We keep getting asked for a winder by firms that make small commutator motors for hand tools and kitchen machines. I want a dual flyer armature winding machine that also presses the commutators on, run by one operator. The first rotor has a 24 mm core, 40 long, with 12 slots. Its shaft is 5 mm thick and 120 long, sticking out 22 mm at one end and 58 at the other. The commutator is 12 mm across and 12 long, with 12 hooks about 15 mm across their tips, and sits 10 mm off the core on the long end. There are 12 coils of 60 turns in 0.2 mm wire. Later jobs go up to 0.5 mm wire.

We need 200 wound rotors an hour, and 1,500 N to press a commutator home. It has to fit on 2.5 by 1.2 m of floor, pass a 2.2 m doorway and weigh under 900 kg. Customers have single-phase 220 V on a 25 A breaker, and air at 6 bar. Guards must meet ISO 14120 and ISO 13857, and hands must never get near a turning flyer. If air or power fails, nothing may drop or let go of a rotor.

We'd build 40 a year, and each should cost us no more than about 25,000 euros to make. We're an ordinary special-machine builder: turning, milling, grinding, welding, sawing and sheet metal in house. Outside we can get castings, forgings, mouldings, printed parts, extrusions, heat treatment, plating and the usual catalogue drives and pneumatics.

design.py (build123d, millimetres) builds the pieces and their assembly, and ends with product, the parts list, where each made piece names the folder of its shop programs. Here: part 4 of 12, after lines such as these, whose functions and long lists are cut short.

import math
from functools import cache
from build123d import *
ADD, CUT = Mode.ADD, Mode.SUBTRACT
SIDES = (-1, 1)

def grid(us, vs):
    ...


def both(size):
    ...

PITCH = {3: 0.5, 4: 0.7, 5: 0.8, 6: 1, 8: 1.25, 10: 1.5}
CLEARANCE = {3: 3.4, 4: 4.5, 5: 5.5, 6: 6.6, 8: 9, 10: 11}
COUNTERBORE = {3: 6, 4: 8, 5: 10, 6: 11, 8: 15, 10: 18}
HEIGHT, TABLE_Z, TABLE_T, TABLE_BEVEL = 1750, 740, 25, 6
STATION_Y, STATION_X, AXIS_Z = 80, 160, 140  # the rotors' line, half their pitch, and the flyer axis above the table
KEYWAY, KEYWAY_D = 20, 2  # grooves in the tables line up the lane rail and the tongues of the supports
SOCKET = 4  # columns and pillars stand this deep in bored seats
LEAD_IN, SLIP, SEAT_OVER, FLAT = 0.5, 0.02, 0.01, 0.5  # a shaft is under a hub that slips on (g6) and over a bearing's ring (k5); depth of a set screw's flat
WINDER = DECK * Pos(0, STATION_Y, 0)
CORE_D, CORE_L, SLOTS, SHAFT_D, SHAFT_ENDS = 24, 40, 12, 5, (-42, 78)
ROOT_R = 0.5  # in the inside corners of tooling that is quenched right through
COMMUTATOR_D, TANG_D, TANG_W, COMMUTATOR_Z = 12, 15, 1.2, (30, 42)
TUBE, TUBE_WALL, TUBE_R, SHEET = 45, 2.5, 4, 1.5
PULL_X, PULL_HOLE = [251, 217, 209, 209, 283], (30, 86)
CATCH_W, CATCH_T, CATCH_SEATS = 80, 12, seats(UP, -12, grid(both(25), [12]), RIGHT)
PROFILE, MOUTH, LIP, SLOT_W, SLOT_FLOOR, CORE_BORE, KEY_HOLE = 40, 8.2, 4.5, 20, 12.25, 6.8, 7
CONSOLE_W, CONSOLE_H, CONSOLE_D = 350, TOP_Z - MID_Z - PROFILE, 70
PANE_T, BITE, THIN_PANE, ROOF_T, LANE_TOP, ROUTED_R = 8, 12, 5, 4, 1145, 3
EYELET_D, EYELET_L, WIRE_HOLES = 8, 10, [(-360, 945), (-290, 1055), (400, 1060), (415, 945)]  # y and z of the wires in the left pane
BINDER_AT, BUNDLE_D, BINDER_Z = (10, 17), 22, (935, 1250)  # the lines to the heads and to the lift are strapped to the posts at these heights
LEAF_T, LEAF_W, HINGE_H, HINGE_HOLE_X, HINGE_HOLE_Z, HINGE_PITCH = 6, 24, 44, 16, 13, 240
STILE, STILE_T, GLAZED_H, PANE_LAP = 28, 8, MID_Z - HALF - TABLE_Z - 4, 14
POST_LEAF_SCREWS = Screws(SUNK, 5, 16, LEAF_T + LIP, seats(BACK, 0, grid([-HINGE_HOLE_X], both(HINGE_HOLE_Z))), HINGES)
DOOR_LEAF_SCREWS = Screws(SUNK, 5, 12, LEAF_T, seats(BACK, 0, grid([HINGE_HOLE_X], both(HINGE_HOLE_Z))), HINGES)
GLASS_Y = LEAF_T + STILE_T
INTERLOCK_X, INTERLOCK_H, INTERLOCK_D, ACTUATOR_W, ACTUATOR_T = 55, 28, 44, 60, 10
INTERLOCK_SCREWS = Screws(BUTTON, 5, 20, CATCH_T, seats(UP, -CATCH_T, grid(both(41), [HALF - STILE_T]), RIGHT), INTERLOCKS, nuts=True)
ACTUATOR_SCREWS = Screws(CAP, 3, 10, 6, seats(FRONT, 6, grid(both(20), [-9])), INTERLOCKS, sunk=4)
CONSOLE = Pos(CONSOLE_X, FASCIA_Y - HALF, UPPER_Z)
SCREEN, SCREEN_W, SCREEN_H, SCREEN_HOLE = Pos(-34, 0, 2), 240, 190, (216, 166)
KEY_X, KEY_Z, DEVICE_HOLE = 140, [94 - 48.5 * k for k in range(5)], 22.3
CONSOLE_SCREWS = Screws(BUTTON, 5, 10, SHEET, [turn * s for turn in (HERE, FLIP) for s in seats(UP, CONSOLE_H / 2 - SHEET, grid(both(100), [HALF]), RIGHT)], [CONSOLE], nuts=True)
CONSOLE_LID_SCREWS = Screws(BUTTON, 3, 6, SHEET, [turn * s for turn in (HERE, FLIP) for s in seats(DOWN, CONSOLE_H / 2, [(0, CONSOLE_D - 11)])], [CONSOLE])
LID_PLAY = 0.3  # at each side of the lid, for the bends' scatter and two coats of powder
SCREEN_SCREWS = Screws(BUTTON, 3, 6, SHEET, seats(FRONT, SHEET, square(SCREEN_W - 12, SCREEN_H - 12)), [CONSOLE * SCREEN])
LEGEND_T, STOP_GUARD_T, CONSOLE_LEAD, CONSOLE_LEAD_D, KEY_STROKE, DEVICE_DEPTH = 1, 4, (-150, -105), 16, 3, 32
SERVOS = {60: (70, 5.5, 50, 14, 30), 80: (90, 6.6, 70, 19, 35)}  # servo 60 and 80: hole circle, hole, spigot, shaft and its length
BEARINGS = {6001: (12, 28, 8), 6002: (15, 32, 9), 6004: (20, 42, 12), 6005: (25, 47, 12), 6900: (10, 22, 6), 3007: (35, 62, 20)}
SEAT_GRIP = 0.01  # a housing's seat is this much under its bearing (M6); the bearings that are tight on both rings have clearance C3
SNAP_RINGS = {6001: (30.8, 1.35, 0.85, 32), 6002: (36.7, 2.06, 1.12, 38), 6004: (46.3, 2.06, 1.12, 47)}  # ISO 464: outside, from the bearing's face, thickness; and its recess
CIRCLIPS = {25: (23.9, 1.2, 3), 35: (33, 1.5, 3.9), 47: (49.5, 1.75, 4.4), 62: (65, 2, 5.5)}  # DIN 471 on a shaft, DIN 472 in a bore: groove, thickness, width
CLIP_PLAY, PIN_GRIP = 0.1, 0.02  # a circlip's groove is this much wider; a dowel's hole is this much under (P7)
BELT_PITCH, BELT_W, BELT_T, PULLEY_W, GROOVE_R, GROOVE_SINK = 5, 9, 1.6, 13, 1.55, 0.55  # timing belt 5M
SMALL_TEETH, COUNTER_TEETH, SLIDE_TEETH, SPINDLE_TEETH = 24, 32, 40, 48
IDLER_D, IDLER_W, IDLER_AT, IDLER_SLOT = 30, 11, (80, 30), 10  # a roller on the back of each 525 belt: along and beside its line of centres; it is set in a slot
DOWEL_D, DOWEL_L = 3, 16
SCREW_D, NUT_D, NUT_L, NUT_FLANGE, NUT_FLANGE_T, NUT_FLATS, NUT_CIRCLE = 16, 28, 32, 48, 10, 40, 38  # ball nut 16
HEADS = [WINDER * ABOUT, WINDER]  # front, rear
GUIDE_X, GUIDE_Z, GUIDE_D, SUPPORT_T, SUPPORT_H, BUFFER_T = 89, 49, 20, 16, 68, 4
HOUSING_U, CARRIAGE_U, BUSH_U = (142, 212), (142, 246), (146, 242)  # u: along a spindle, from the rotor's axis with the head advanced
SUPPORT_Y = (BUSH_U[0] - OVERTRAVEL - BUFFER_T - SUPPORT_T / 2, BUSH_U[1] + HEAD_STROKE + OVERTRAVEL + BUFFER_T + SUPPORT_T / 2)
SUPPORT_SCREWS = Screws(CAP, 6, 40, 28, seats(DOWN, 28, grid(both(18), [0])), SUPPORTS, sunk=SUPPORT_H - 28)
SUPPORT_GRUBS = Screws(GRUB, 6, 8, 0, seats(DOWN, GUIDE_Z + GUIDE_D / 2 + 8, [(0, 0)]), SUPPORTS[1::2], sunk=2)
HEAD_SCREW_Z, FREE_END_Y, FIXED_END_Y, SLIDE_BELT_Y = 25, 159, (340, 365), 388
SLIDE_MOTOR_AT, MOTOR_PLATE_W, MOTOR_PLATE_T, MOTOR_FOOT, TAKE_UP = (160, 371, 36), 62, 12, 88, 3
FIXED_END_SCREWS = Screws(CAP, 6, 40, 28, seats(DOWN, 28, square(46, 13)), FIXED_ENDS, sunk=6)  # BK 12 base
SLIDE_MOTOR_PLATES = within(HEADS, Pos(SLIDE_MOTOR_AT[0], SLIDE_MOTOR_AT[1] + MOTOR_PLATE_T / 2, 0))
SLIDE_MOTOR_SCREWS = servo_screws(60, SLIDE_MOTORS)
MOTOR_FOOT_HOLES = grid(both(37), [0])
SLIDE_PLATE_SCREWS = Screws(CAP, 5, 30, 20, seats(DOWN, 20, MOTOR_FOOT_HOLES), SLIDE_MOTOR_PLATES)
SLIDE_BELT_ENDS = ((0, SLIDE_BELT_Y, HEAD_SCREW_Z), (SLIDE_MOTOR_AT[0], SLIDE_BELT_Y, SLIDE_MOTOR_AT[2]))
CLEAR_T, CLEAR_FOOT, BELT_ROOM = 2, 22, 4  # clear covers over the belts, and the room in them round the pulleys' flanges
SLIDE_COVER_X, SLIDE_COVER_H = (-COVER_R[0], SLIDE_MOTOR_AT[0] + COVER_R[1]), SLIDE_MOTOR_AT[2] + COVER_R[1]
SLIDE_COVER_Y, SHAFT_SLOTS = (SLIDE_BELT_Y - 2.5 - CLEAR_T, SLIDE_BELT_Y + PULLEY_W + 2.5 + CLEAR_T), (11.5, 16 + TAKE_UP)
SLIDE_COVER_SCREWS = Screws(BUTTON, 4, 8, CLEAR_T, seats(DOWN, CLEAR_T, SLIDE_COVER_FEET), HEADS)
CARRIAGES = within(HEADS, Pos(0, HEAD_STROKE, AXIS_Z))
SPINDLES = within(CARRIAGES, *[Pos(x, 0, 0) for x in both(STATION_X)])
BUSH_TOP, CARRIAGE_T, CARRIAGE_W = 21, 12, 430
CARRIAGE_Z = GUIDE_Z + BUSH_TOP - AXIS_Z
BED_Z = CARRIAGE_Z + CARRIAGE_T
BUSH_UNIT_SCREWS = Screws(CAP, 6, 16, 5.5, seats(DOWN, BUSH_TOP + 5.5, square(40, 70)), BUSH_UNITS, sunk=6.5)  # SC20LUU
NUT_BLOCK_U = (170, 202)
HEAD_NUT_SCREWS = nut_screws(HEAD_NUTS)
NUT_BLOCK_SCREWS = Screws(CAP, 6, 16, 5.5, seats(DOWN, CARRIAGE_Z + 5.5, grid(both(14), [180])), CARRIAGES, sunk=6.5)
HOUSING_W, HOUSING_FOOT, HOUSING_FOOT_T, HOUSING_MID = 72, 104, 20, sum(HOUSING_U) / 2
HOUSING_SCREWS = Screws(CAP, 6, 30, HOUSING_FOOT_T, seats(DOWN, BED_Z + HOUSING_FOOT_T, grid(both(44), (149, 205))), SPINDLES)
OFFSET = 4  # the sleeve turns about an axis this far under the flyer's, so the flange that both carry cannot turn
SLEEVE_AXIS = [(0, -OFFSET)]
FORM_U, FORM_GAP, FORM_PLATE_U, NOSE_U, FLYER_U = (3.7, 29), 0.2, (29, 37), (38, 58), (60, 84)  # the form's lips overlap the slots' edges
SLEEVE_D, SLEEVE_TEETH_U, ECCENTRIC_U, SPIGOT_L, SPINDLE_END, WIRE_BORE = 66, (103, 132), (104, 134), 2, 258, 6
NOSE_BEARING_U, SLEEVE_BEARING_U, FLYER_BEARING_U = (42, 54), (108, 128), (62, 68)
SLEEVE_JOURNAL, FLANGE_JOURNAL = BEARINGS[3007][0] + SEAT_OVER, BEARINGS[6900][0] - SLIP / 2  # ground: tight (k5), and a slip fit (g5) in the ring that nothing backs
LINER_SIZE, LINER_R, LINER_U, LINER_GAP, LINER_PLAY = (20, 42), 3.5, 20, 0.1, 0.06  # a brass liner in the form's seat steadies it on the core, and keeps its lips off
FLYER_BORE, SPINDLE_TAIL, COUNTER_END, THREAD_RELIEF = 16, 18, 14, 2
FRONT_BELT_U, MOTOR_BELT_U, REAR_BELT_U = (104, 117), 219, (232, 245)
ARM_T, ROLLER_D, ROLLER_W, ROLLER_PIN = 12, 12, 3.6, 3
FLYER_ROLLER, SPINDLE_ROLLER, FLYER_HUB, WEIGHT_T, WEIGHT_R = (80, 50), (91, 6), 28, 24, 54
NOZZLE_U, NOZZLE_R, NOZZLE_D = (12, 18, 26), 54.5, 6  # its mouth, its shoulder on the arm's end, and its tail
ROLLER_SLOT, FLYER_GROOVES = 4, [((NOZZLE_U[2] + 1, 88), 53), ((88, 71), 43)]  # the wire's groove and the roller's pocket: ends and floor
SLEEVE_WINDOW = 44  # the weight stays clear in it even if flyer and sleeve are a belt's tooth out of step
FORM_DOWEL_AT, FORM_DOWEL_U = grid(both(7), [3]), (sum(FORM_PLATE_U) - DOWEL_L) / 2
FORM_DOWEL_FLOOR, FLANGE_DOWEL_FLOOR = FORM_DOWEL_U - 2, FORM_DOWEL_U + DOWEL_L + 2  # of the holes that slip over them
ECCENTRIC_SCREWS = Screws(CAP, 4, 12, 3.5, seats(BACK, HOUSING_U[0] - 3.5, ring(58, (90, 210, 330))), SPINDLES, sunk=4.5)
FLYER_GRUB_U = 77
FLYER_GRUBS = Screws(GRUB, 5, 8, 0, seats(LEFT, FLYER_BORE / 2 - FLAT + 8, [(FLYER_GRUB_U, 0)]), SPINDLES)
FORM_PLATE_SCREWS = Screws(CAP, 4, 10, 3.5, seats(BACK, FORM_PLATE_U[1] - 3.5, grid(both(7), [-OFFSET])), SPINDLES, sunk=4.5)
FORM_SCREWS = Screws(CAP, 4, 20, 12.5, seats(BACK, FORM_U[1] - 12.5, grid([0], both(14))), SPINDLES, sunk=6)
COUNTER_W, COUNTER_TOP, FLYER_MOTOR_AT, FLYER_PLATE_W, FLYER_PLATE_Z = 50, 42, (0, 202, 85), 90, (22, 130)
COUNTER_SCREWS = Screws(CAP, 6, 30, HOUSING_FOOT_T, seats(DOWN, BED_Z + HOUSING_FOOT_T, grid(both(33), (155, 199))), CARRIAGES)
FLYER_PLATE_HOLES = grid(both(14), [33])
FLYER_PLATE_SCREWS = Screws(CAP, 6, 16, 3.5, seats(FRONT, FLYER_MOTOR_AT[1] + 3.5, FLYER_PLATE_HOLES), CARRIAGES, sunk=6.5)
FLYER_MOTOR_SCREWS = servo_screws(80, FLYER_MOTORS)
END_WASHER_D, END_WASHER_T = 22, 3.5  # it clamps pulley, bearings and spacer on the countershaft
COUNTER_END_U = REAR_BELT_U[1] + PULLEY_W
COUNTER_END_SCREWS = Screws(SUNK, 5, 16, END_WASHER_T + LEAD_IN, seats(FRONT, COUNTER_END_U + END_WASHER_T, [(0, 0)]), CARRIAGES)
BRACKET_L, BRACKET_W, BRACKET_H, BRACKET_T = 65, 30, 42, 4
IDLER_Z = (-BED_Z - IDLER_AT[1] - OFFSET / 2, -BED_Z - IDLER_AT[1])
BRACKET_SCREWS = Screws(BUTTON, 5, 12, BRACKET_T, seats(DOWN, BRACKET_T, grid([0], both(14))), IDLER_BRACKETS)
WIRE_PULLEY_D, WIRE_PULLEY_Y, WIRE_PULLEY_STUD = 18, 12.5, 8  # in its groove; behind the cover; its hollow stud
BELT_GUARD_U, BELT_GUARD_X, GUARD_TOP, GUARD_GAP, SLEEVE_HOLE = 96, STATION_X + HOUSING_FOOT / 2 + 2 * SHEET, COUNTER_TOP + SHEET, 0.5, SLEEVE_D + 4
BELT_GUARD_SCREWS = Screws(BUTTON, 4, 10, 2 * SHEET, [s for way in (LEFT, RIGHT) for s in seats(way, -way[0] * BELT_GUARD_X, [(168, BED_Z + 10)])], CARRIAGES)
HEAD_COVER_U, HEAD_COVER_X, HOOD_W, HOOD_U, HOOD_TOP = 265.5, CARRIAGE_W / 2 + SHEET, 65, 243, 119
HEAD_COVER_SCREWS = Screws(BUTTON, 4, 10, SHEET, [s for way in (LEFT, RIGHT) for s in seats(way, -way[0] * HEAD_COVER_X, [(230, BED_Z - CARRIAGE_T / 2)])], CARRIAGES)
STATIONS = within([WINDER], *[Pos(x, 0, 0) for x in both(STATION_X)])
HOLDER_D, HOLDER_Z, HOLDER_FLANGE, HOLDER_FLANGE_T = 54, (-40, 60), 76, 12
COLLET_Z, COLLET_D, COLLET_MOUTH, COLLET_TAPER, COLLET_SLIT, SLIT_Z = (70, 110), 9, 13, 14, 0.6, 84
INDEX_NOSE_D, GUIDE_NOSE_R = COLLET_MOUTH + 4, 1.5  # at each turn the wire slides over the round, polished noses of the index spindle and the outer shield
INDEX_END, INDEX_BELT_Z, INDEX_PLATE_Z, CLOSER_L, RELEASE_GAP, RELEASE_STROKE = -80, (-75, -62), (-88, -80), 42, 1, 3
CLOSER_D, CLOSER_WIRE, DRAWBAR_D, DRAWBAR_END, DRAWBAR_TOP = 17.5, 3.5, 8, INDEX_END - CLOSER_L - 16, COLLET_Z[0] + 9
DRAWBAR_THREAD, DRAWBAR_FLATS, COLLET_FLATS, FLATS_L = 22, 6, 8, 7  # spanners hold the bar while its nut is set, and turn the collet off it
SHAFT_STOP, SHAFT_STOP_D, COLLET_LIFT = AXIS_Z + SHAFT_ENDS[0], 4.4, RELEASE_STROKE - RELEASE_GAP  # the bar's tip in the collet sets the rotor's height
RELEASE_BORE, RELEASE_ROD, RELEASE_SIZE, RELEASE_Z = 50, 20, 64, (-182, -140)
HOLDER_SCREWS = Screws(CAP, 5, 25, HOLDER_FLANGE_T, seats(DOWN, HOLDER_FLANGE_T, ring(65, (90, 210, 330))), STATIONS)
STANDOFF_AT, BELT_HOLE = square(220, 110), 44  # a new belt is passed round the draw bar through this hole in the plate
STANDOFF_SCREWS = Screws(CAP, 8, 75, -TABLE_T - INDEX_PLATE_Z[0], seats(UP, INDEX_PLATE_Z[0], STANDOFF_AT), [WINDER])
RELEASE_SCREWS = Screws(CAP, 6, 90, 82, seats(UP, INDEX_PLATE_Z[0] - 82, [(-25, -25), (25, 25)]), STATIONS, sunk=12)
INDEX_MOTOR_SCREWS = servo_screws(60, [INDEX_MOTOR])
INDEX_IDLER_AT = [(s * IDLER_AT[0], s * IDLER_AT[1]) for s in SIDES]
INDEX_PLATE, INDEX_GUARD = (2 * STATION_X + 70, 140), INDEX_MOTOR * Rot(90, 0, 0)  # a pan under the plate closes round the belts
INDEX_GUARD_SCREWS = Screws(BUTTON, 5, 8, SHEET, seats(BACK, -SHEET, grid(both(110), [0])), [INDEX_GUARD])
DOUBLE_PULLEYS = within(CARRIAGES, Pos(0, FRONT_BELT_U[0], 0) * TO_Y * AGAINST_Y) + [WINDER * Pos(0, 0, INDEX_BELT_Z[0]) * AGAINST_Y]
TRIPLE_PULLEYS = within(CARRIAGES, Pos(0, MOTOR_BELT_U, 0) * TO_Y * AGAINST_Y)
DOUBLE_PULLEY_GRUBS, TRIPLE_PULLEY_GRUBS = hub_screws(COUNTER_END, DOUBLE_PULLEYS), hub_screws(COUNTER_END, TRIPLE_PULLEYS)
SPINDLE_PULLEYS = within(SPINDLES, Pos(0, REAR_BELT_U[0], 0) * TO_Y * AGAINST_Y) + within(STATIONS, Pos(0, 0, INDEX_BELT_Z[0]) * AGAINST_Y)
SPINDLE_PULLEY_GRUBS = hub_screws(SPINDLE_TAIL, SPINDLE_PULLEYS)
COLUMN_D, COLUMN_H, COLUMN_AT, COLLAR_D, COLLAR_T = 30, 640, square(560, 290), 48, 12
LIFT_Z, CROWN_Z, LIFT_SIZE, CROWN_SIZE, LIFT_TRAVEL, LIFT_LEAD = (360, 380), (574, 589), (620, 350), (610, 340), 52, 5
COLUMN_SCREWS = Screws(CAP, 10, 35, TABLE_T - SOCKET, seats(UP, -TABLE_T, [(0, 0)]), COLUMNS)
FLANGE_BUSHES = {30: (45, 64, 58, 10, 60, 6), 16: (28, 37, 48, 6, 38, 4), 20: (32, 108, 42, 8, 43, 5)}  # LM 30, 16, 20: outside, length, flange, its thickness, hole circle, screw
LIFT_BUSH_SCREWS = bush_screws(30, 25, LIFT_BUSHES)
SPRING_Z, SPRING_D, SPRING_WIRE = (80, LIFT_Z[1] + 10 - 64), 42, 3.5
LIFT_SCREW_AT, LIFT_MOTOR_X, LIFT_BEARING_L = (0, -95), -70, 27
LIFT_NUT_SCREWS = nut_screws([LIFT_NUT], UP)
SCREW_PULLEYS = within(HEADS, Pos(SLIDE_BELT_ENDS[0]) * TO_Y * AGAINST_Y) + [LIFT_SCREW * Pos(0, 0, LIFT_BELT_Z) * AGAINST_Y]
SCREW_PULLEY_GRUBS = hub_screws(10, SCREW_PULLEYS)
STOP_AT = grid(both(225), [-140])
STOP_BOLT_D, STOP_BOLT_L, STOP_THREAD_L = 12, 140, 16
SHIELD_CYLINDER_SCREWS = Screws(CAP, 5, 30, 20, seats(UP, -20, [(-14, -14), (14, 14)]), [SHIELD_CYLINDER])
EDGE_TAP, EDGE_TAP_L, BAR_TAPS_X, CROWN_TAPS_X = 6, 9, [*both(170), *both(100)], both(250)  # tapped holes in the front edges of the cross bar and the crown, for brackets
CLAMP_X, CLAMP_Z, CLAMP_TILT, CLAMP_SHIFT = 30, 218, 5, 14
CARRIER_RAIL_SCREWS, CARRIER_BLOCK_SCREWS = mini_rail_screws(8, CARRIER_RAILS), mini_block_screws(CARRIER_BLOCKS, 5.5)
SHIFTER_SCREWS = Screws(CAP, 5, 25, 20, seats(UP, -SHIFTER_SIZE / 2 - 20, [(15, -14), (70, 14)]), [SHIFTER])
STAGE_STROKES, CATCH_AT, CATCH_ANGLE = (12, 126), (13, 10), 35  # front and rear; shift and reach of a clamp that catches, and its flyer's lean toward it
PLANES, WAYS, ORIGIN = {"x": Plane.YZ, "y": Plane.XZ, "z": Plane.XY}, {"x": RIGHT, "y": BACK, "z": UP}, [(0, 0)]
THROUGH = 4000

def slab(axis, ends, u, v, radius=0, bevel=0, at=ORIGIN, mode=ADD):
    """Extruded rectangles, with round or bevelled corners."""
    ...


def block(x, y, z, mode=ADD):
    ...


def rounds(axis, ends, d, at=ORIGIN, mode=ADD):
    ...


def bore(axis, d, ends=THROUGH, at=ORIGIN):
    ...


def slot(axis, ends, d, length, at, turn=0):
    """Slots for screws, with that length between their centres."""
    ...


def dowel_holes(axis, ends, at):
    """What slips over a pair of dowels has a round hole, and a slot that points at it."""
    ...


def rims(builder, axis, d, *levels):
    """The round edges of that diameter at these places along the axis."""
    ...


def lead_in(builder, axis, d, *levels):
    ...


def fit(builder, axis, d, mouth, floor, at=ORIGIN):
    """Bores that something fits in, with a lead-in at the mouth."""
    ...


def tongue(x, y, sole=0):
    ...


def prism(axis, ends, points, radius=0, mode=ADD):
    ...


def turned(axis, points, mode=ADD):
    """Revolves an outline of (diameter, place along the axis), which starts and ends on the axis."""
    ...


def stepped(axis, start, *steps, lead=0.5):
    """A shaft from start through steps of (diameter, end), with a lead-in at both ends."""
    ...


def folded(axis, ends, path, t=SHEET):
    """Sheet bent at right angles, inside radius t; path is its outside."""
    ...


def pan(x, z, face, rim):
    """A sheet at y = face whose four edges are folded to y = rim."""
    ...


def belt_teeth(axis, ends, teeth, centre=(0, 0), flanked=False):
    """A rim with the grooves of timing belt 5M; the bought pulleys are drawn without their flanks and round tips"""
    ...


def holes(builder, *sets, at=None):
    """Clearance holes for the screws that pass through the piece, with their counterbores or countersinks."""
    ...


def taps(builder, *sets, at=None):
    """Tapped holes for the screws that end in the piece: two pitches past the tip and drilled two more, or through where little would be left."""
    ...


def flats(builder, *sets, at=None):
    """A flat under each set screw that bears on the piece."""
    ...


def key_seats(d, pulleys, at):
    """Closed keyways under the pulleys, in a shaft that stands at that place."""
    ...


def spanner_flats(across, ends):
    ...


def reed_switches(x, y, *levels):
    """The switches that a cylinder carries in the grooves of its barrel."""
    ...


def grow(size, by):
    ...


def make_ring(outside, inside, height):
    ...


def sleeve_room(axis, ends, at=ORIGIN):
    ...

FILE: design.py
@cache
def make_cable_binder(d):
    """Its two barbed legs snap into slot I8, and its strap goes round a bundle of that diameter."""
    (y, z), leg = BINDER_AT, [(2.6, 0), (2.6, -LIP - 3), (3.4, -LIP - 3), (MOUTH / 2 + 0.5, -LIP), (MOUTH / 2, -LIP), (MOUTH / 2, 0)]
    with BuildPart() as p:
        block(10, (-5, y + 5), (0, z - d / 2))
        rounds("x", 8, d + 4, [BINDER_AT])
        bore("x", d + 0.2, at=[BINDER_AT])
        for s in SIDES:
            prism("x", 10, [(s * u, v) for u, v in leg[::s]])
    return p.part


@cache
def make_post_leaf():
    with BuildPart() as p:
        slab("y", (0, LEAF_T), (-LEAF_W, -LEAF_T - 0.2), HINGE_H, 2)
        for s in SIDES:
            rounds("z", (s * 11, s * HINGE_H / 2), 2 * LEAF_T - 0.4)
            block((-9, 0), (0, LEAF_T), (s * 11, s * HINGE_H / 2))
        rounds("z", HINGE_H, 5)
        holes(p, POST_LEAF_SCREWS)
    return p.part


@cache
def make_door_leaf():
    with BuildPart() as p:
        slab("y", (0, LEAF_T), (LEAF_T + 0.2, LEAF_W), HINGE_H, 2)
        rounds("z", 21.9, 2 * LEAF_T - 0.4)
        block((0, 9), (0, LEAF_T), 21.9)
        bore("z", 5.05)
        holes(p, DOOR_LEAF_SCREWS)
    return p.part


@cache
def make_door_frame(xs, zs, *doors):
    """Of a pair of doors, one is the other upside down."""
    with BuildPart() as p:
        block(xs, (LEAF_T, GLASS_Y), zs)
        slab("y", THROUGH, grow(xs, -STILE), grow(zs, -STILE), 2, mode=CUT)
        taps(p, DOOR_LEAF_SCREWS, at=doors[0])
        for door in doors:
            taps(p, ACTUATOR_SCREWS, at=door)
    return p.part


@cache
def make_door_pane(xs, zs, pull_x):
    with BuildPart() as p:
        block(grow(xs, PANE_LAP - STILE), (GLASS_Y, GLASS_Y + THIN_PANE), grow(zs, PANE_LAP - STILE))
        slab("y", THROUGH, *PULL_HOLE, ROUTED_R, at=[(pull_x, 0)], mode=CUT)
    return p.part

@cache
def make_door_interlock():
    with BuildPart() as p:
        slab("z", (-CATCH_T, 0), 100, (2, INTERLOCK_D), 2)
        block(ACTUATOR_W + 4, (0, ACTUATOR_T), THROUGH, CUT)
        block(ACTUATOR_W + 4, (ACTUATOR_T, INTERLOCK_D), (-INTERLOCK_H, 0))
        holes(p, INTERLOCK_SCREWS)
    return p.part


@cache
def make_door_actuator():
    """It stands on the frame, and reaches over the pane's edge."""
    with BuildPart() as p:
        slab("y", (0, ACTUATOR_T), ACTUATOR_W, (-INTERLOCK_H, -3), 2)
        block(THROUGH, (0, THIN_PANE + 0.5), (-INTERLOCK_H, -PANE_LAP - 1), CUT)
        holes(p, ACTUATOR_SCREWS)
    return p.part


def make_console():
    with BuildPart() as p:
        pan(CONSOLE_W, CONSOLE_H, 0, CONSOLE_D)
        slab("y", THROUGH, *SCREEN_HOLE, at=[(SCREEN.position.X, SCREEN.position.Z)], mode=CUT)
        bore("y", DEVICE_HOLE, at=grid([KEY_X], KEY_Z))  # 22 hole
        holes(p, CONSOLE_SCREWS, CONSOLE_LID_SCREWS, SCREEN_SCREWS, at=CONSOLE)
    return p.part


def make_console_lid():
    with BuildPart() as p:
        pan(CONSOLE_W - 2 * (SHEET + LID_PLAY), CONSOLE_H - 2 * (SHEET + LID_PLAY), CONSOLE_D, CONSOLE_D - 18)
        bore("y", CONSOLE_LEAD_D, at=[CONSOLE_LEAD])
        taps(p, CONSOLE_LID_SCREWS)
    return p.part


def make_touch_panel():
    with BuildPart() as p:
        slab("y", (-9, 0), SCREEN_W, SCREEN_H, 6)
        chamfer(p.faces().sort_by(Axis.Y)[0].edges(), 3)
        block(SCREEN_HOLE[0] - 1, (0, 35), SCREEN_HOLE[1] - 1)
        block(206, (-9, -7), 132, CUT)
        taps(p, SCREEN_SCREWS)
    return p.part


def make_touch_glass():
    with BuildPart() as p:
        block(206, (-8.5, -7), 132)
    return p.part


# ================================================================ Head slides
@cache
def make_rod_support():
    with BuildPart() as p:
        slab("y", SUPPORT_T, 50, (0, SUPPORT_H))
        tongue(KEYWAY, SUPPORT_T)
        fit(p, "y", GUIDE_D + SLIP, SUPPORT_T / 2, -SUPPORT_T / 2, [(0, GUIDE_Z)])
        holes(p, SUPPORT_SCREWS)
        taps(p, SUPPORT_GRUBS)
    return p.part


@cache
def make_guide_rod():
    """Rod LM20."""
    with BuildPart() as p:
        stepped("y", SUPPORT_Y[0] - SUPPORT_T / 2, (GUIDE_D, SUPPORT_Y[1] + SUPPORT_T / 2), lead=1)
    return p.part


@cache
def make_bush_unit():
    with BuildPart() as p:
        prism("y", BUSH_U[1] - BUSH_U[0], [(-27, BUSH_TOP), (-27, -8), (-14, -BUSH_TOP), (14, -BUSH_TOP), (27, -8), (27, BUSH_TOP)])
        bore("y", GUIDE_D + 0.02)
        taps(p, BUSH_UNIT_SCREWS)
    return p.part


@cache
def make_head_screw():
    """Screw end 12."""
    with BuildPart() as p:
        stepped("y", FREE_END_Y, (SCREW_D, FIXED_END_Y[0]), (12, FIXED_END_Y[1] + 9), (10, SLIDE_BELT_Y + PULLEY_W))
        flats(p, SCREW_PULLEY_GRUBS, at=HEADS[0] * Pos(0, 0, HEAD_SCREW_Z))
        key_seats(10, SCREW_PULLEYS[:1], HEADS[0] * Pos(0, 0, HEAD_SCREW_Z))
    return p.part


@cache
def make_screw_support():
    """BK 12."""
    with BuildPart() as p:
        block(60, FIXED_END_Y[1] - FIXED_END_Y[0], (0, 34))
        block(34, FIXED_END_Y[1] - FIXED_END_Y[0], (34, 43))
        sleeve_room("y", FIXED_END_Y[1] - FIXED_END_Y[0], [(0, HEAD_SCREW_Z)])
        holes(p, FIXED_END_SCREWS)
    return p.part


def motor_bracket(t, axis_z):
    block(MOTOR_PLATE_W, t, (0, axis_z + MOTOR_PLATE_W / 2 + 1))
    block(MOTOR_FOOT, t, (0, SLIDE_PLATE_SCREWS.grip))


@cache
def make_slide_motor_plate():
    """Servo 60 input; the slots in its foot take up the belt."""
    with BuildPart() as p:
        motor_bracket(MOTOR_PLATE_T, SLIDE_MOTOR_AT[2])
        fit(p, "y", SERVOS[60][2] + 2 * SLIP, -MOTOR_PLATE_T / 2, MOTOR_PLATE_T / 2, [(0, SLIDE_MOTOR_AT[2])])
        slot("z", THROUGH, CLEARANCE[5], TAKE_UP, MOTOR_FOOT_HOLES)
        taps(p, SLIDE_MOTOR_SCREWS, at=SLIDE_MOTOR_PLATES[0])
    return p.part


@cache
def make_slide_belt_cover():
    """Clear sheet, bent hot. It goes down over the belt; the screw and the motor's shaft pass in its slots."""
    (y0, y1), top, t = SLIDE_COVER_Y, SLIDE_COVER_H, CLEAR_T
    narrow = grow(SLIDE_COVER_Y, -2 * t)
    with BuildPart() as p:
        folded("x", grow(SLIDE_COVER_X, -2 * t), [(y0, 0), (y0, top), (y1, top), (y1, 0)], t)
        folded("y", narrow, [(SLIDE_COVER_X[0], top / 2), (SLIDE_COVER_X[0], top), (SLIDE_COVER_X[1], top), (SLIDE_COVER_X[1], top / 2)], t)
        for x, s in zip(SLIDE_COVER_X, SIDES):
            folded("y", narrow, [(x - s * t, top / 2), (x - s * t, 0), (x + s * CLEAR_FOOT, 0)], t)
        for (x, _, z), width in zip(SLIDE_BELT_ENDS, SHAFT_SLOTS):
            slot("y", (y0, SLIDE_BELT_Y), width, z, [(x, z / 2)], 90)
        holes(p, SLIDE_COVER_SCREWS)
    return p.part


@cache
def make_nut_block():
    """Nut housing 16."""
    with BuildPart() as p:
        block(48, NUT_BLOCK_U, (3 - AXIS_Z, CARRIAGE_Z))
        fit(p, "y", NUT_D + 2 * SLIP, *NUT_BLOCK_U[::-1], [(0, HEAD_SCREW_Z - AXIS_Z)])
        taps(p, NUT_BLOCK_SCREWS, HEAD_NUT_SCREWS, at=CARRIAGES[1])
    return p.part


@cache
def make_carriage_plate():
    with BuildPart() as p:
        slab("z", (CARRIAGE_Z, BED_Z), CARRIAGE_W, CARRIAGE_U, bevel=2)
        slab("z", (BED_Z - KEYWAY_D, BED_Z), KEYWAY + 2 * SLIP, THROUGH, at=grid(both(STATION_X), [0]), mode=CUT)  # these line the spindles up on the rotors
        holes(p, BUSH_UNIT_SCREWS, NUT_BLOCK_SCREWS, at=CARRIAGES[1])
        taps(p, HOUSING_SCREWS, COUNTER_SCREWS, HEAD_COVER_SCREWS, BRACKET_SCREWS, at=CARRIAGES[1])
    return p.part


# ================================================================ Winding heads
def bearing_seats(builder, axis, ends, number, spigot=0, at=ORIGIN):
    """One bore right through seats both bearings in line; their snap rings stop in a recess at each end, of which the first may take a spigot too."""
    outside, (_, start, t, recess) = BEARINGS[number][1] - SEAT_GRIP, SNAP_RINGS[number]
    floors = (ends[0] + spigot + start + t, ends[1] - start - t)
    bore(axis, outside, at=at)
    for mouth, floor in zip(ends, floors):
        fit(builder, axis, recess, mouth, floor, at)
    lead_in(builder, axis, outside, *floors)


@cache
def make_spindle_housing():
    with BuildPart() as p:
        block(HOUSING_W, HOUSING_U, both(BED_Z))
        block(HOUSING_FOOT, HOUSING_U, (BED_Z, BED_Z + HOUSING_FOOT_T))
        tongue(KEYWAY, HOUSING_U, BED_Z)
        bearing_seats(p, "y", HOUSING_U, 6004, SPIGOT_L)
        bore("z", 10, (-BED_Z - 10, -BED_Z), [(0, HOUSING_MID)])  # M10 x 1 for the grease cup
        bore("z", 9, (0, -BED_Z), [(0, HOUSING_MID)])
        holes(p, HOUSING_SCREWS)
        taps(p, ECCENTRIC_SCREWS)
        for spindle in SPINDLES[:2]:
            taps(p, BELT_GUARD_SCREWS, at=spindle)
    return p.part


@cache
def make_grease_cup():
    with BuildPart() as p:
        stepped("z", -8, (10, 0), (28, 26), lead=1)
    return p.part


@cache
def make_flyer_spindle():
    """The wire comes through its bore and leaves over a roller; M20 x 1 behind the rear bearing."""
    u, z = SPINDLE_ROLLER
    shoulder, thread_end = HOUSING_U[0] + SPIGOT_L, HOUSING_U[1] + 10
    with BuildPart() as p:
        stepped("y", FLYER_BEARING_U[1] + 2, (FLYER_BORE - SLIP, FLYER_U[1]), (20, HOUSING_U[0] - 4), (24, shoulder), (19.4, shoulder + THREAD_RELIEF),
                (20 + SEAT_OVER, HOUSING_U[1] - THREAD_RELIEF), (18.4, HOUSING_U[1]), (20, thread_end), (SPINDLE_TAIL - SLIP, SPINDLE_END))
        lead_in(p, "y", 20, thread_end)
        fit(p, "y", WIRE_BORE, SPINDLE_END, 0)
        slot("z", (-2, 12), ROLLER_SLOT, 12, [(0, u + 1)], 90)
        bore("x", ROLLER_PIN - PIN_GRIP, at=[SPINDLE_ROLLER])
        flats(p, FLYER_GRUBS, SPINDLE_PULLEY_GRUBS, at=SPINDLES[0])
        key_seats(SPINDLE_TAIL, SPINDLE_PULLEYS[:1], SPINDLES[0])
    return p.part


@cache
def make_eccentric_frame():
    """Its spigot centres it in the housing and clamps the front bearing; the sleeve's bearing goes over its pilot and sits tight on its journal, behind a circlip."""
    pilot, end = BEARINGS[3007][0] - SLIP, HOUSING_U[0] + SPIGOT_L
    groove, t, _ = CIRCLIPS[35]
    with BuildPart() as p:
        stepped("y", ECCENTRIC_U[1], (70, HOUSING_U[0]), (SNAP_RINGS[6004][3] - SLIP, end))
        for ends, size in ((SLEEVE_BEARING_U, SLEEVE_JOURNAL), ((ECCENTRIC_U[0], SLEEVE_BEARING_U[0]), groove), ((ECCENTRIC_U[0], SLEEVE_BEARING_U[0] - t - CLIP_PLAY), pilot)):
            rounds("y", ends, size, SLEEVE_AXIS)
        rounds("y", (SLEEVE_BEARING_U[1], ECCENTRIC_U[1]), 41, SLEEVE_AXIS)
        lead_in(p, "y", pilot, ECCENTRIC_U[0])
        bore("y", 21.5)
        bore("y", 32, (HOUSING_U[0] - 5, end))
        holes(p, ECCENTRIC_SCREWS)
    return p.part


@cache
def make_toothed_sleeve():
    front, rear = BEARINGS[6005][1], BEARINGS[3007][1]
    with BuildPart() as p:
        rounds("y", (NOSE_U[0], SLEEVE_TEETH_U[0]), SLEEVE_D, SLEEVE_AXIS)
        belt_teeth("y", SLEEVE_TEETH_U, SPINDLE_TEETH, SLEEVE_AXIS[0], flanked=True)
        bore("y", front - 6, at=SLEEVE_AXIS)
        bore("y", 50, (NOSE_U[1], SLEEVE_TEETH_U[1]), SLEEVE_AXIS)
        fit(p, "y", front - SEAT_GRIP, NOSE_U[0], NOSE_BEARING_U[1], SLEEVE_AXIS)
        fit(p, "y", rear - SEAT_GRIP, SLEEVE_TEETH_U[1], SLEEVE_BEARING_U[0], SLEEVE_AXIS)
        for d, face, way in ((front, NOSE_BEARING_U[0], -1), (rear, SLEEVE_BEARING_U[1], 1)):
            bore("y", CIRCLIPS[d][0], (face, face + way * (CIRCLIPS[d][1] + CLIP_PLAY)), SLEEVE_AXIS)
        slab("z", THROUGH, SLEEVE_WINDOW, (NOSE_U[1], 98), 5, mode=CUT)  # the flyer goes in sideways; its arm, its weight and the wire pass here
        bore("x", 7, at=[(FLYER_GRUB_U, 0)])
    return p.part


@cache
def make_flyer():
    """One arm carries the wire; the weight opposite balances it."""
    front, back = FLYER_U
    with BuildPart() as p:
        prism("x", FLYER_HUB, [(front, -WEIGHT_R), (front, 44), (0, 51), (0, 60), (74, 60), (back, 52), (back, -WEIGHT_R)], 4.5)
        block(THROUGH, (0, NOZZLE_U[1]), THROUGH, CUT)
        for s in SIDES:
            block((s * ARM_T / 2, s * FLYER_HUB), THROUGH, (FLYER_HUB / 2, THROUGH), CUT)
            block((s * WEIGHT_T / 2, s * FLYER_HUB), THROUGH, (-FLYER_HUB / 2, -THROUGH), CUT)
        for (start, end), floor in FLYER_GROOVES:
            slot("z", (floor, THROUGH), ROLLER_SLOT, abs(end - start), [(0, (start + end) / 2)], 90)
        bore("x", ROLLER_PIN - PIN_GRIP, at=[FLYER_ROLLER])
        bore("y", NOZZLE_D + 0.1, (NOZZLE_U[1], NOZZLE_U[2] + 1), [(0, NOZZLE_R)])
        bore("y", FLYER_BORE)
        fit(p, "y", BEARINGS[6900][1] - SEAT_GRIP, front, FLYER_BEARING_U[1])
        taps(p, FLYER_GRUBS)
    return p.part


@cache
def make_wire_nozzle():
    """The wire leaves over its polished trumpet, whichever way it is drawn."""
    mouth, shoulder, tail = NOZZLE_U
    with BuildPart() as p:
        stepped("y", mouth, (9, shoulder), (NOZZLE_D, tail), lead=0.3)
        bore("y", 3)
        fillet(rims(p, "y", 3, mouth), 2.5)
    return p.part


@cache
def make_wire_roller():
    with BuildPart() as p:
        turned("z", [(ROLLER_D, -ROLLER_W / 2), (ROLLER_D, -1.2), (ROLLER_D - 3, 0), (ROLLER_D, 1.2), (ROLLER_D, ROLLER_W / 2)])
        bore("z", ROLLER_PIN + 0.04)
    return p.part


@cache
def make_roller_pin():
    with BuildPart() as p:
        stepped("z", 0, (ROLLER_PIN, ARM_T), lead=0.3)
    return p.part


@cache
def make_eccentric_flange():
    """One journal on the sleeve's axis and one on the flyer's."""
    (start, end), d = NOSE_BEARING_U, BEARINGS[6005][0]
    groove, t, _ = CIRCLIPS[d]
    with BuildPart() as p:
        rounds("y", (FORM_PLATE_U[1], start), 31, SLEEVE_AXIS)
        for ends, size in ((NOSE_BEARING_U, d + SEAT_OVER), ((end, NOSE_U[1]), groove), ((end + t + CLIP_PLAY, NOSE_U[1]), d + SEAT_OVER)):
            rounds("y", ends, size, SLEEVE_AXIS)
        lead_in(p, "y", d + SEAT_OVER, NOSE_U[1])
        stepped("y", end, (13, FLYER_BEARING_U[0]), (FLANGE_JOURNAL, FLYER_BEARING_U[1]))
        dowel_holes("y", (FORM_DOWEL_U, FLANGE_DOWEL_FLOOR), FORM_DOWEL_AT)
        taps(p, FORM_PLATE_SCREWS)
    return p.part


FORM_SECTIONS = [(FORM_U[1], 36, 58, 10), (18, 33, 55, 8), (FORM_U[0], 24, 44, 1.5)]  # u, width, height, corner


@cache
def make_form_plate():
    with BuildPart() as p:
        slab("y", FORM_PLATE_U, *FORM_SECTIONS[0][1:])
        bore("y", DOWEL_D - PIN_GRIP, at=FORM_DOWEL_AT)
        holes(p, FORM_PLATE_SCREWS)
        taps(p, FORM_SCREWS)
    return p.part


@cache
def make_winding_form(root=ROOT_R):
    """The wire slides down its polished flanks into the two slots that its nose leaves open."""
    with BuildPart() as p:
        for u, width, height, radius in FORM_SECTIONS:
            with BuildSketch(Plane.XZ.offset(-u)):
                RectangleRounded(width, height, radius)
        loft()
        bore("z", CORE_D + 2 * FORM_GAP)
        dowel_holes("y", (FORM_DOWEL_FLOOR, FORM_U[1]), FORM_DOWEL_AT)
        slab("y", (0, LINER_U), *LINER_SIZE, LINER_R, mode=CUT)
        if root:
            fillet(p.faces().filter_by(Axis.Y).sort_by_distance((0, LINER_U, 0))[0].edges(), root)
        holes(p, FORM_SCREWS)
    return p.part


@cache
def make_form_liner(bevel=ROOT_R):
    """The form's two screws hold it in the pocket. When the wire rolls the form, its sides meet the core before the lips can."""
    with BuildPart() as p:
        slab("y", (FORM_U[0], LINER_U), *[size - LINER_PLAY for size in LINER_SIZE], LINER_R)
        if bevel:
            chamfer(p.faces().sort_by(Axis.Y)[-1].edges(), bevel)
        bore("z", CORE_D + 2 * LINER_GAP)
        holes(p, FORM_SCREWS)
    return p.part


@cache
def make_counter_block():
    with BuildPart() as p:
        block(COUNTER_W, HOUSING_U, (BED_Z, COUNTER_TOP))
        block(82, HOUSING_U, (BED_Z, BED_Z + HOUSING_FOOT_T))
        block(THROUGH, (FLYER_MOTOR_AT[1], HOUSING_U[1]), FLYER_PLATE_Z, CUT)
        bearing_seats(p, "y", HOUSING_U, 6002)
        holes(p, COUNTER_SCREWS)
        taps(p, FLYER_PLATE_SCREWS)
    return p.part


@cache
def make_countershaft():
    with BuildPart() as p:
        stepped("y", FRONT_BELT_U[0], (COUNTER_END - SLIP, FRONT_BELT_U[1] + PULLEY_W), (19, HOUSING_U[0]), (14.4, HOUSING_U[0] + THREAD_RELIEF),
                (BEARINGS[6002][0] + SEAT_OVER, HOUSING_U[1] - LEAD_IN), (COUNTER_END - SLIP, COUNTER_END_U - LEAD_IN))
        flats(p, DOUBLE_PULLEY_GRUBS, TRIPLE_PULLEY_GRUBS, at=CARRIAGES[0])
        key_seats(COUNTER_END, [DOUBLE_PULLEYS[0], TRIPLE_PULLEYS[0]], CARRIAGES[0])
        taps(p, COUNTER_END_SCREWS)
    return p.part


@cache
def make_end_washer():
    with BuildPart() as p:
        rounds("y", (COUNTER_END_U, COUNTER_END_U + END_WASHER_T), END_WASHER_D)
        holes(p, COUNTER_END_SCREWS)
    return p.part


@cache
def make_idler_bracket():
    half = BRACKET_L / 2
    with BuildPart() as p:
        folded("x", BRACKET_W, [(-half, BRACKET_H), (-half, 0), (half, 0), (half, BRACKET_H)], BRACKET_T)
        slot("y", THROUGH, CLEARANCE[6], IDLER_SLOT, [(0, sum(IDLER_Z) / 2)], 90)
        holes(p, BRACKET_SCREWS)
    return p.part


@cache
def make_flyer_motor_plate():
    """Servo 80 input; it is raised in its slots to take up the belt."""
    ends, spots = (FLYER_MOTOR_AT[1], HOUSING_U[1]), [(x, z - TAKE_UP / 2) for x, z in FLYER_PLATE_HOLES]
    with BuildPart() as p:
        slab("y", ends, FLYER_PLATE_W, FLYER_PLATE_Z, bevel=5)
        fit(p, "y", SERVOS[80][2] + 2 * SLIP, *ends, [(0, FLYER_MOTOR_AT[2])])
        slot("y", ends, CLEARANCE[6], TAKE_UP, spots, 90)
        slot("y", (ends[0] + FLYER_PLATE_SCREWS.grip, ends[1]), COUNTERBORE[6], TAKE_UP, spots, 90)
        taps(p, FLYER_MOTOR_SCREWS, at=CARRIAGES[1])
    return p.part


def sleeve_slots(way):
    """In a front wall, open upward (1) or downward (-1) from the sleeves' axes."""
    slot("y", (0, FRONT_BELT_U[0]), SLEEVE_HOLE, SLEEVE_HOLE, grid(both(STATION_X), [way * SLEEVE_HOLE / 2 - OFFSET]), 90)


@cache
def make_belt_tray():
    x, front, bend = BELT_GUARD_X - SHEET, BELT_GUARD_U + SHEET, 2 * SHEET
    with BuildPart() as p:
        folded("z", (BED_Z + bend, -OFFSET), [(-x, 180), (-x, front), (x, front), (x, 180)])
        folded("x", both(x - bend), [(front, -OFFSET), (front, BED_Z), (HOUSING_U[0] - GUARD_GAP, BED_Z)])
        sleeve_slots(1)
        holes(p, BELT_GUARD_SCREWS)
    return p.part


@cache
def make_belt_guard():
    """Its top reaches back between the housings."""
    x, back, bend = BELT_GUARD_X, HOUSING_U[1] - GUARD_GAP, 2 * SHEET
    with BuildPart() as p:
        folded("z", (BED_Z, GUARD_TOP - bend), [(-x, back), (-x, BELT_GUARD_U), (x, BELT_GUARD_U), (x, back)])
        folded("x", both(x - bend), [(BELT_GUARD_U, BED_Z), (BELT_GUARD_U, GUARD_TOP), (back, GUARD_TOP)])
        sleeve_slots(-1)
        slab("z", THROUGH, HOUSING_W + 2 * GUARD_GAP, (HOUSING_U[0] - GUARD_GAP, THROUGH), at=grid(both(STATION_X), [0]), mode=CUT)
        block(FLYER_PLATE_W + 2 * GUARD_GAP, (FLYER_MOTOR_AT[1] - GUARD_GAP, THROUGH), THROUGH, CUT)
        holes(p, BELT_GUARD_SCREWS)
    return p.part


@cache
def make_head_cover():
    x, back, front, bend = HEAD_COVER_X, HEAD_COVER_U, HOUSING_U[1] + GUARD_GAP, 2 * SHEET
    bottom = CARRIAGE_Z - 1
    with BuildPart() as p:
        folded("z", (bottom + bend, GUARD_TOP - bend), [(-x, front), (-x, back), (x, back), (x, front)])
        folded("x", both(x - bend), [(CARRIAGE_U[1] + GUARD_GAP, bottom), (back, bottom), (back, GUARD_TOP), (front, GUARD_TOP)])
        slab("z", (0, THROUGH), HOOD_W - 2 * bend, (0, HOOD_U - bend), 3, mode=CUT)  # the motor's belt
        bore("y", EYELET_D + 0.1, at=grid(both(STATION_X), [0]))
        holes(p, HEAD_COVER_SCREWS)
    return p.part


@cache
def make_motor_hood():
    x, front, bend = HOOD_W / 2, HOUSING_U[1] + GUARD_GAP, 2 * SHEET
    with BuildPart() as p:
        folded("z", (GUARD_TOP, HOOD_TOP - bend), [(-x, front), (-x, HOOD_U), (x, HOOD_U), (x, front)])
        folded("x", both(x - bend), [(HOOD_U, GUARD_TOP), (HOOD_U, HOOD_TOP), (front, HOOD_TOP)])
    return p.part


@cache
def make_eyelet():
    with BuildPart() as p:
        stepped("y", -PANE_T, (EYELET_D, 0), (14, EYELET_L))
        turned("y", [(6, -PANE_T), (3, 1.5 - PANE_T), (3, EYELET_L - 2), (7, EYELET_L)], CUT)
    return p.part


@cache
def make_wire_pulley():
    """A ceramic pulley in a fork, which leads the wire into its hollow stud; its ball race is left out"""
    r = WIRE_PULLEY_D / 2
    with BuildPart() as p:
        block((-7, r + 4), (0, 1.5), 14)
        for s in SIDES:
            block((r - 4, r + 4), (0, WIRE_PULLEY_Y + 4), (s * 2.5, s * 4))
        for ends, d in ((8, 3), (2, 2 * r), ((1, 2), 2 * r + 3), ((-2, -1), 2 * r + 3)):
            rounds("z", ends, d, [(r, WIRE_PULLEY_Y)])
        rounds("y", (-6, 0), WIRE_PULLEY_STUD)
        bore("y", 4, (-6, 1.5))
    return p.part


# ================================================================ Work holders
@cache
def make_holder_housing():
    with BuildPart() as p:
        stepped("z", HOLDER_Z[0], (HOLDER_D - SLIP, 0), (HOLDER_FLANGE, HOLDER_FLANGE_T), (HOLDER_D, HOLDER_Z[1]), lead=1)
        bearing_seats(p, "z", HOLDER_Z, 6004)
        holes(p, HOLDER_SCREWS)
    return p.part


COLLET_CONE = [(COLLET_D, COLLET_Z[1] - COLLET_TAPER), (COLLET_MOUTH, COLLET_Z[1])]
COLLET_OUTSIDE = [(COLLET_D - 2 * SLIP, COLLET_Z[0]), (COLLET_D - 2 * SLIP, COLLET_CONE[0][1] - 0.14), COLLET_CONE[1]]


@cache
def make_index_spindle():
    """Its round nose guides the wire under the core; M20 x 1 under the lower bearing."""
    bottom, top = HOLDER_Z
    with BuildPart() as p:
        stepped("z", INDEX_END, (SPINDLE_TAIL - SLIP, bottom - 9), (20, bottom), (18.4, bottom + THREAD_RELIEF), (20 + SEAT_OVER, top - THREAD_RELIEF), (19.4, top), (26, top + 4))
        rounds("z", (top, COLLET_Z[1]), INDEX_NOSE_D)
        fillet(rims(p, "z", INDEX_NOSE_D, COLLET_Z[1]), GUIDE_NOSE_R)
        lead_in(p, "z", 20, bottom - 9)
        turned("z", [(COLLET_D, INDEX_END), *COLLET_CONE], CUT)
        flats(p, SPINDLE_PULLEY_GRUBS, at=STATIONS[0])
        key_seats(SPINDLE_TAIL, SPINDLE_PULLEYS[4:5], STATIONS[0])
    return p.part


@cache
def make_collet():
    """Shut on a shaft; left to itself, its jaws spring 0.1 open."""
    with BuildPart() as p:
        turned("z", COLLET_OUTSIDE)
        fit(p, "z", SHAFT_D, *COLLET_Z[::-1])
        bore("z", 6, (COLLET_Z[0], DRAWBAR_TOP + 2))  # M6 for the draw bar
        spanner_flats(COLLET_FLATS, (COLLET_Z[0], COLLET_Z[0] + FLATS_L))
        block(COLLET_SLIT, THROUGH, (SLIT_Z, COLLET_Z[1]), CUT)
        block(THROUGH, COLLET_SLIT, (SLIT_Z, COLLET_Z[1]), CUT)
    return p.part

@cache
def make_draw_bar():
    """M6 into the collet, and M8 for the nut that the closing spring bears on; the rotor's shaft stands on its tip."""
    with BuildPart() as p:
        stepped("z", DRAWBAR_END, (DRAWBAR_D, COLLET_Z[0]), (4.4, COLLET_Z[0] + THREAD_RELIEF), (6, DRAWBAR_TOP), lead=0.8)
        stepped("z", COLLET_Z[0], (SHAFT_STOP_D, SHAFT_STOP), lead=0.3)
        spanner_flats(DRAWBAR_FLATS, (DRAWBAR_END, DRAWBAR_END + FLATS_L))
    return p.part


def make_closing_spring():
    return make_ring(CLOSER_D, CLOSER_D - 2 * CLOSER_WIRE, CLOSER_L)


def make_index_plate():
    with BuildPart() as p:
        slab("z", INDEX_PLATE_Z, *INDEX_PLATE, 10)
        fit(p, "z", SERVOS[60][2] + 2 * SLIP, *INDEX_PLATE_Z)  # servo 60 input
        bore("z", BELT_HOLE, at=grid(both(STATION_X), [0]))
        slot("z", THROUGH, CLEARANCE[6], IDLER_SLOT, INDEX_IDLER_AT, 90)
        holes(p, STANDOFF_SCREWS)
        taps(p, INDEX_MOTOR_SCREWS, RELEASE_SCREWS, INDEX_GUARD_SCREWS, at=WINDER)
    return p.part


def make_index_guard():
    """It slides down over the motor and the release cylinders when a belt is to be seen to."""
    with BuildPart() as p:
        pan(INDEX_PLATE[0] + 40, INDEX_PLATE[1] + 8, -SHEET, -INDEX_PLATE_Z[0] - TABLE_T - 2)
        slab("y", THROUGH, (-32, 46), 64, 2, mode=CUT)
        slab("y", THROUGH, RELEASE_SIZE + 12, RELEASE_SIZE + 4, 2, at=grid(both(STATION_X), [0]), mode=CUT)
        bore("y", 15, at=STANDOFF_AT)
        slot("y", THROUGH, 12, IDLER_SLOT, [(x, -y) for x, y in INDEX_IDLER_AT], 90)
        holes(p, INDEX_GUARD_SCREWS)
    return p.part


@cache
def make_standoff():
    with BuildPart() as p:
        stepped("z", INDEX_PLATE_Z[1], (20, -TABLE_T))
        bore("z", CLEARANCE[8])
    return p.part


@cache
def make_release_spacer():
    with BuildPart() as p:
        slab("z", (RELEASE_Z[1], INDEX_PLATE_Z[0]), RELEASE_SIZE, RELEASE_SIZE, bevel=2)
        bore("z", 26)
        holes(p, RELEASE_SCREWS)
    return p.part


PISTON_L = 10


def piston_room(d, rod, piston, stroke, rod_ends):
    """The barrel of a cylinder whose piston starts at z = piston and moves by stroke."""
    bore("z", d + 0.05, (piston + min(stroke, 0), piston + PISTON_L + max(stroke, 0)))
    bore("z", rod + 0.05, rod_ends)


@cache
def make_release_cylinder():
    with BuildPart() as p:
        slab("z", RELEASE_Z, RELEASE_SIZE, RELEASE_SIZE, bevel=2)
        reed_switches((RELEASE_SIZE / 2, RELEASE_SIZE / 2 + 4), 6, sum(RELEASE_Z) / 2)
        piston_room(RELEASE_BORE, RELEASE_ROD, RELEASE_Z[0] + 10, RELEASE_STROKE, (RELEASE_Z[0] + 10, 0))
        holes(p, RELEASE_SCREWS)
    return p.part


@cache
def make_release_rod():
    with BuildPart() as p:
        stepped("z", RELEASE_Z[0] + 10, (RELEASE_BORE, RELEASE_Z[0] + 10 + PISTON_L), (RELEASE_ROD, DRAWBAR_END - RELEASE_GAP))
    return p.part


@cache
def make_armature():
    """The work: a slotted core on its shaft."""
    with BuildPart() as p:
        rounds("z", CORE_L, CORE_D)
        with BuildSketch(Plane.XY.offset(-CORE_L / 2)):
            with PolarLocations(0, SLOTS):
                Polygon((5, 0.6), (10.4, 2), (11, 0.8), (13, 0.8), (13, -0.8), (11, -0.8), (10.4, -2), (5, -0.6), align=None)
        extrude(amount=CORE_L, mode=CUT)
        stepped("z", SHAFT_ENDS[0], (SHAFT_D, SHAFT_ENDS[1]), lead=0.3)
    return p.part


@cache
def make_commutator():
    with BuildPart() as p:
        rounds("z", COMMUTATOR_Z, COMMUTATOR_D)
        lead_in(p, "z", COMMUTATOR_D, COMMUTATOR_Z[1])
        with BuildSketch(Plane.XY.offset(COMMUTATOR_Z[0])):
            with PolarLocations(TANG_D / 2 - 1.1, SLOTS):
                Rectangle(2, TANG_W)
        extrude(amount=2)
        fit(p, "z", SHAFT_D - 0.03, *COMMUTATOR_Z)
    return p.part


# ================================================================ Lift, shields and wire clamps
@cache
def make_column():
    """Rod LM30."""
    with BuildPart() as p:
        stepped("z", -SOCKET, (COLUMN_D, COLUMN_H), lead=1)
        taps(p, COLUMN_SCREWS)
    return p.part


def make_balance_spring():
    return make_ring(SPRING_D, SPRING_D - 2 * SPRING_WIRE, SPRING_Z[1] - SPRING_Z[0])


def make_lift_plate():
    with BuildPart() as p:
        slab("z", LIFT_Z, *LIFT_SIZE, bevel=6)
        fit(p, "z", FLANGE_BUSHES[30][0] + SLIP, *LIFT_Z[::-1], COLUMN_AT)
        bore("z", SCREW_D + 4, at=[LIFT_SCREW_AT])
        bore("z", 16, at=grid(both(STATION_X), [0]))  # M16 x 1.5 for the outer shields
        bore("z", STOP_BOLT_D + 1, at=STOP_AT)
        for s, stroke in zip(SIDES, STAGE_STROKES):
            slab("z", THROUGH, 54, (-13 * s, (stroke + 13) * s), 8, at=[(x + s * (CLAMP_X + 14), 0) for x in both(STATION_X)], mode=CUT)  # the wire clamps hang through these
        slab("z", THROUGH, (LIFT_MOTOR_X - 50, LIFT_MOTOR_X + 35), 70, 6, at=[LIFT_SCREW_AT], mode=CUT)  # and the lift motor through this
        slab("z", THROUGH, 180, 80, 15, at=[(45, 95)], mode=CUT)
        holes(p, SHIELD_CYLINDER_SCREWS, SHIFTER_SCREWS, at=WINDER)
        taps(p, LIFT_BUSH_SCREWS, LIFT_NUT_SCREWS, CARRIER_RAIL_SCREWS, at=WINDER)
    return p.part


def edge_taps(face, places, level):
    bore("y", EDGE_TAP, (face, face + EDGE_TAP_L), grid(places, [level]))
    bore("y", EDGE_TAP - PITCH[EDGE_TAP], (face, face + EDGE_TAP_L + 2 * PITCH[EDGE_TAP]), grid(places, [level]))
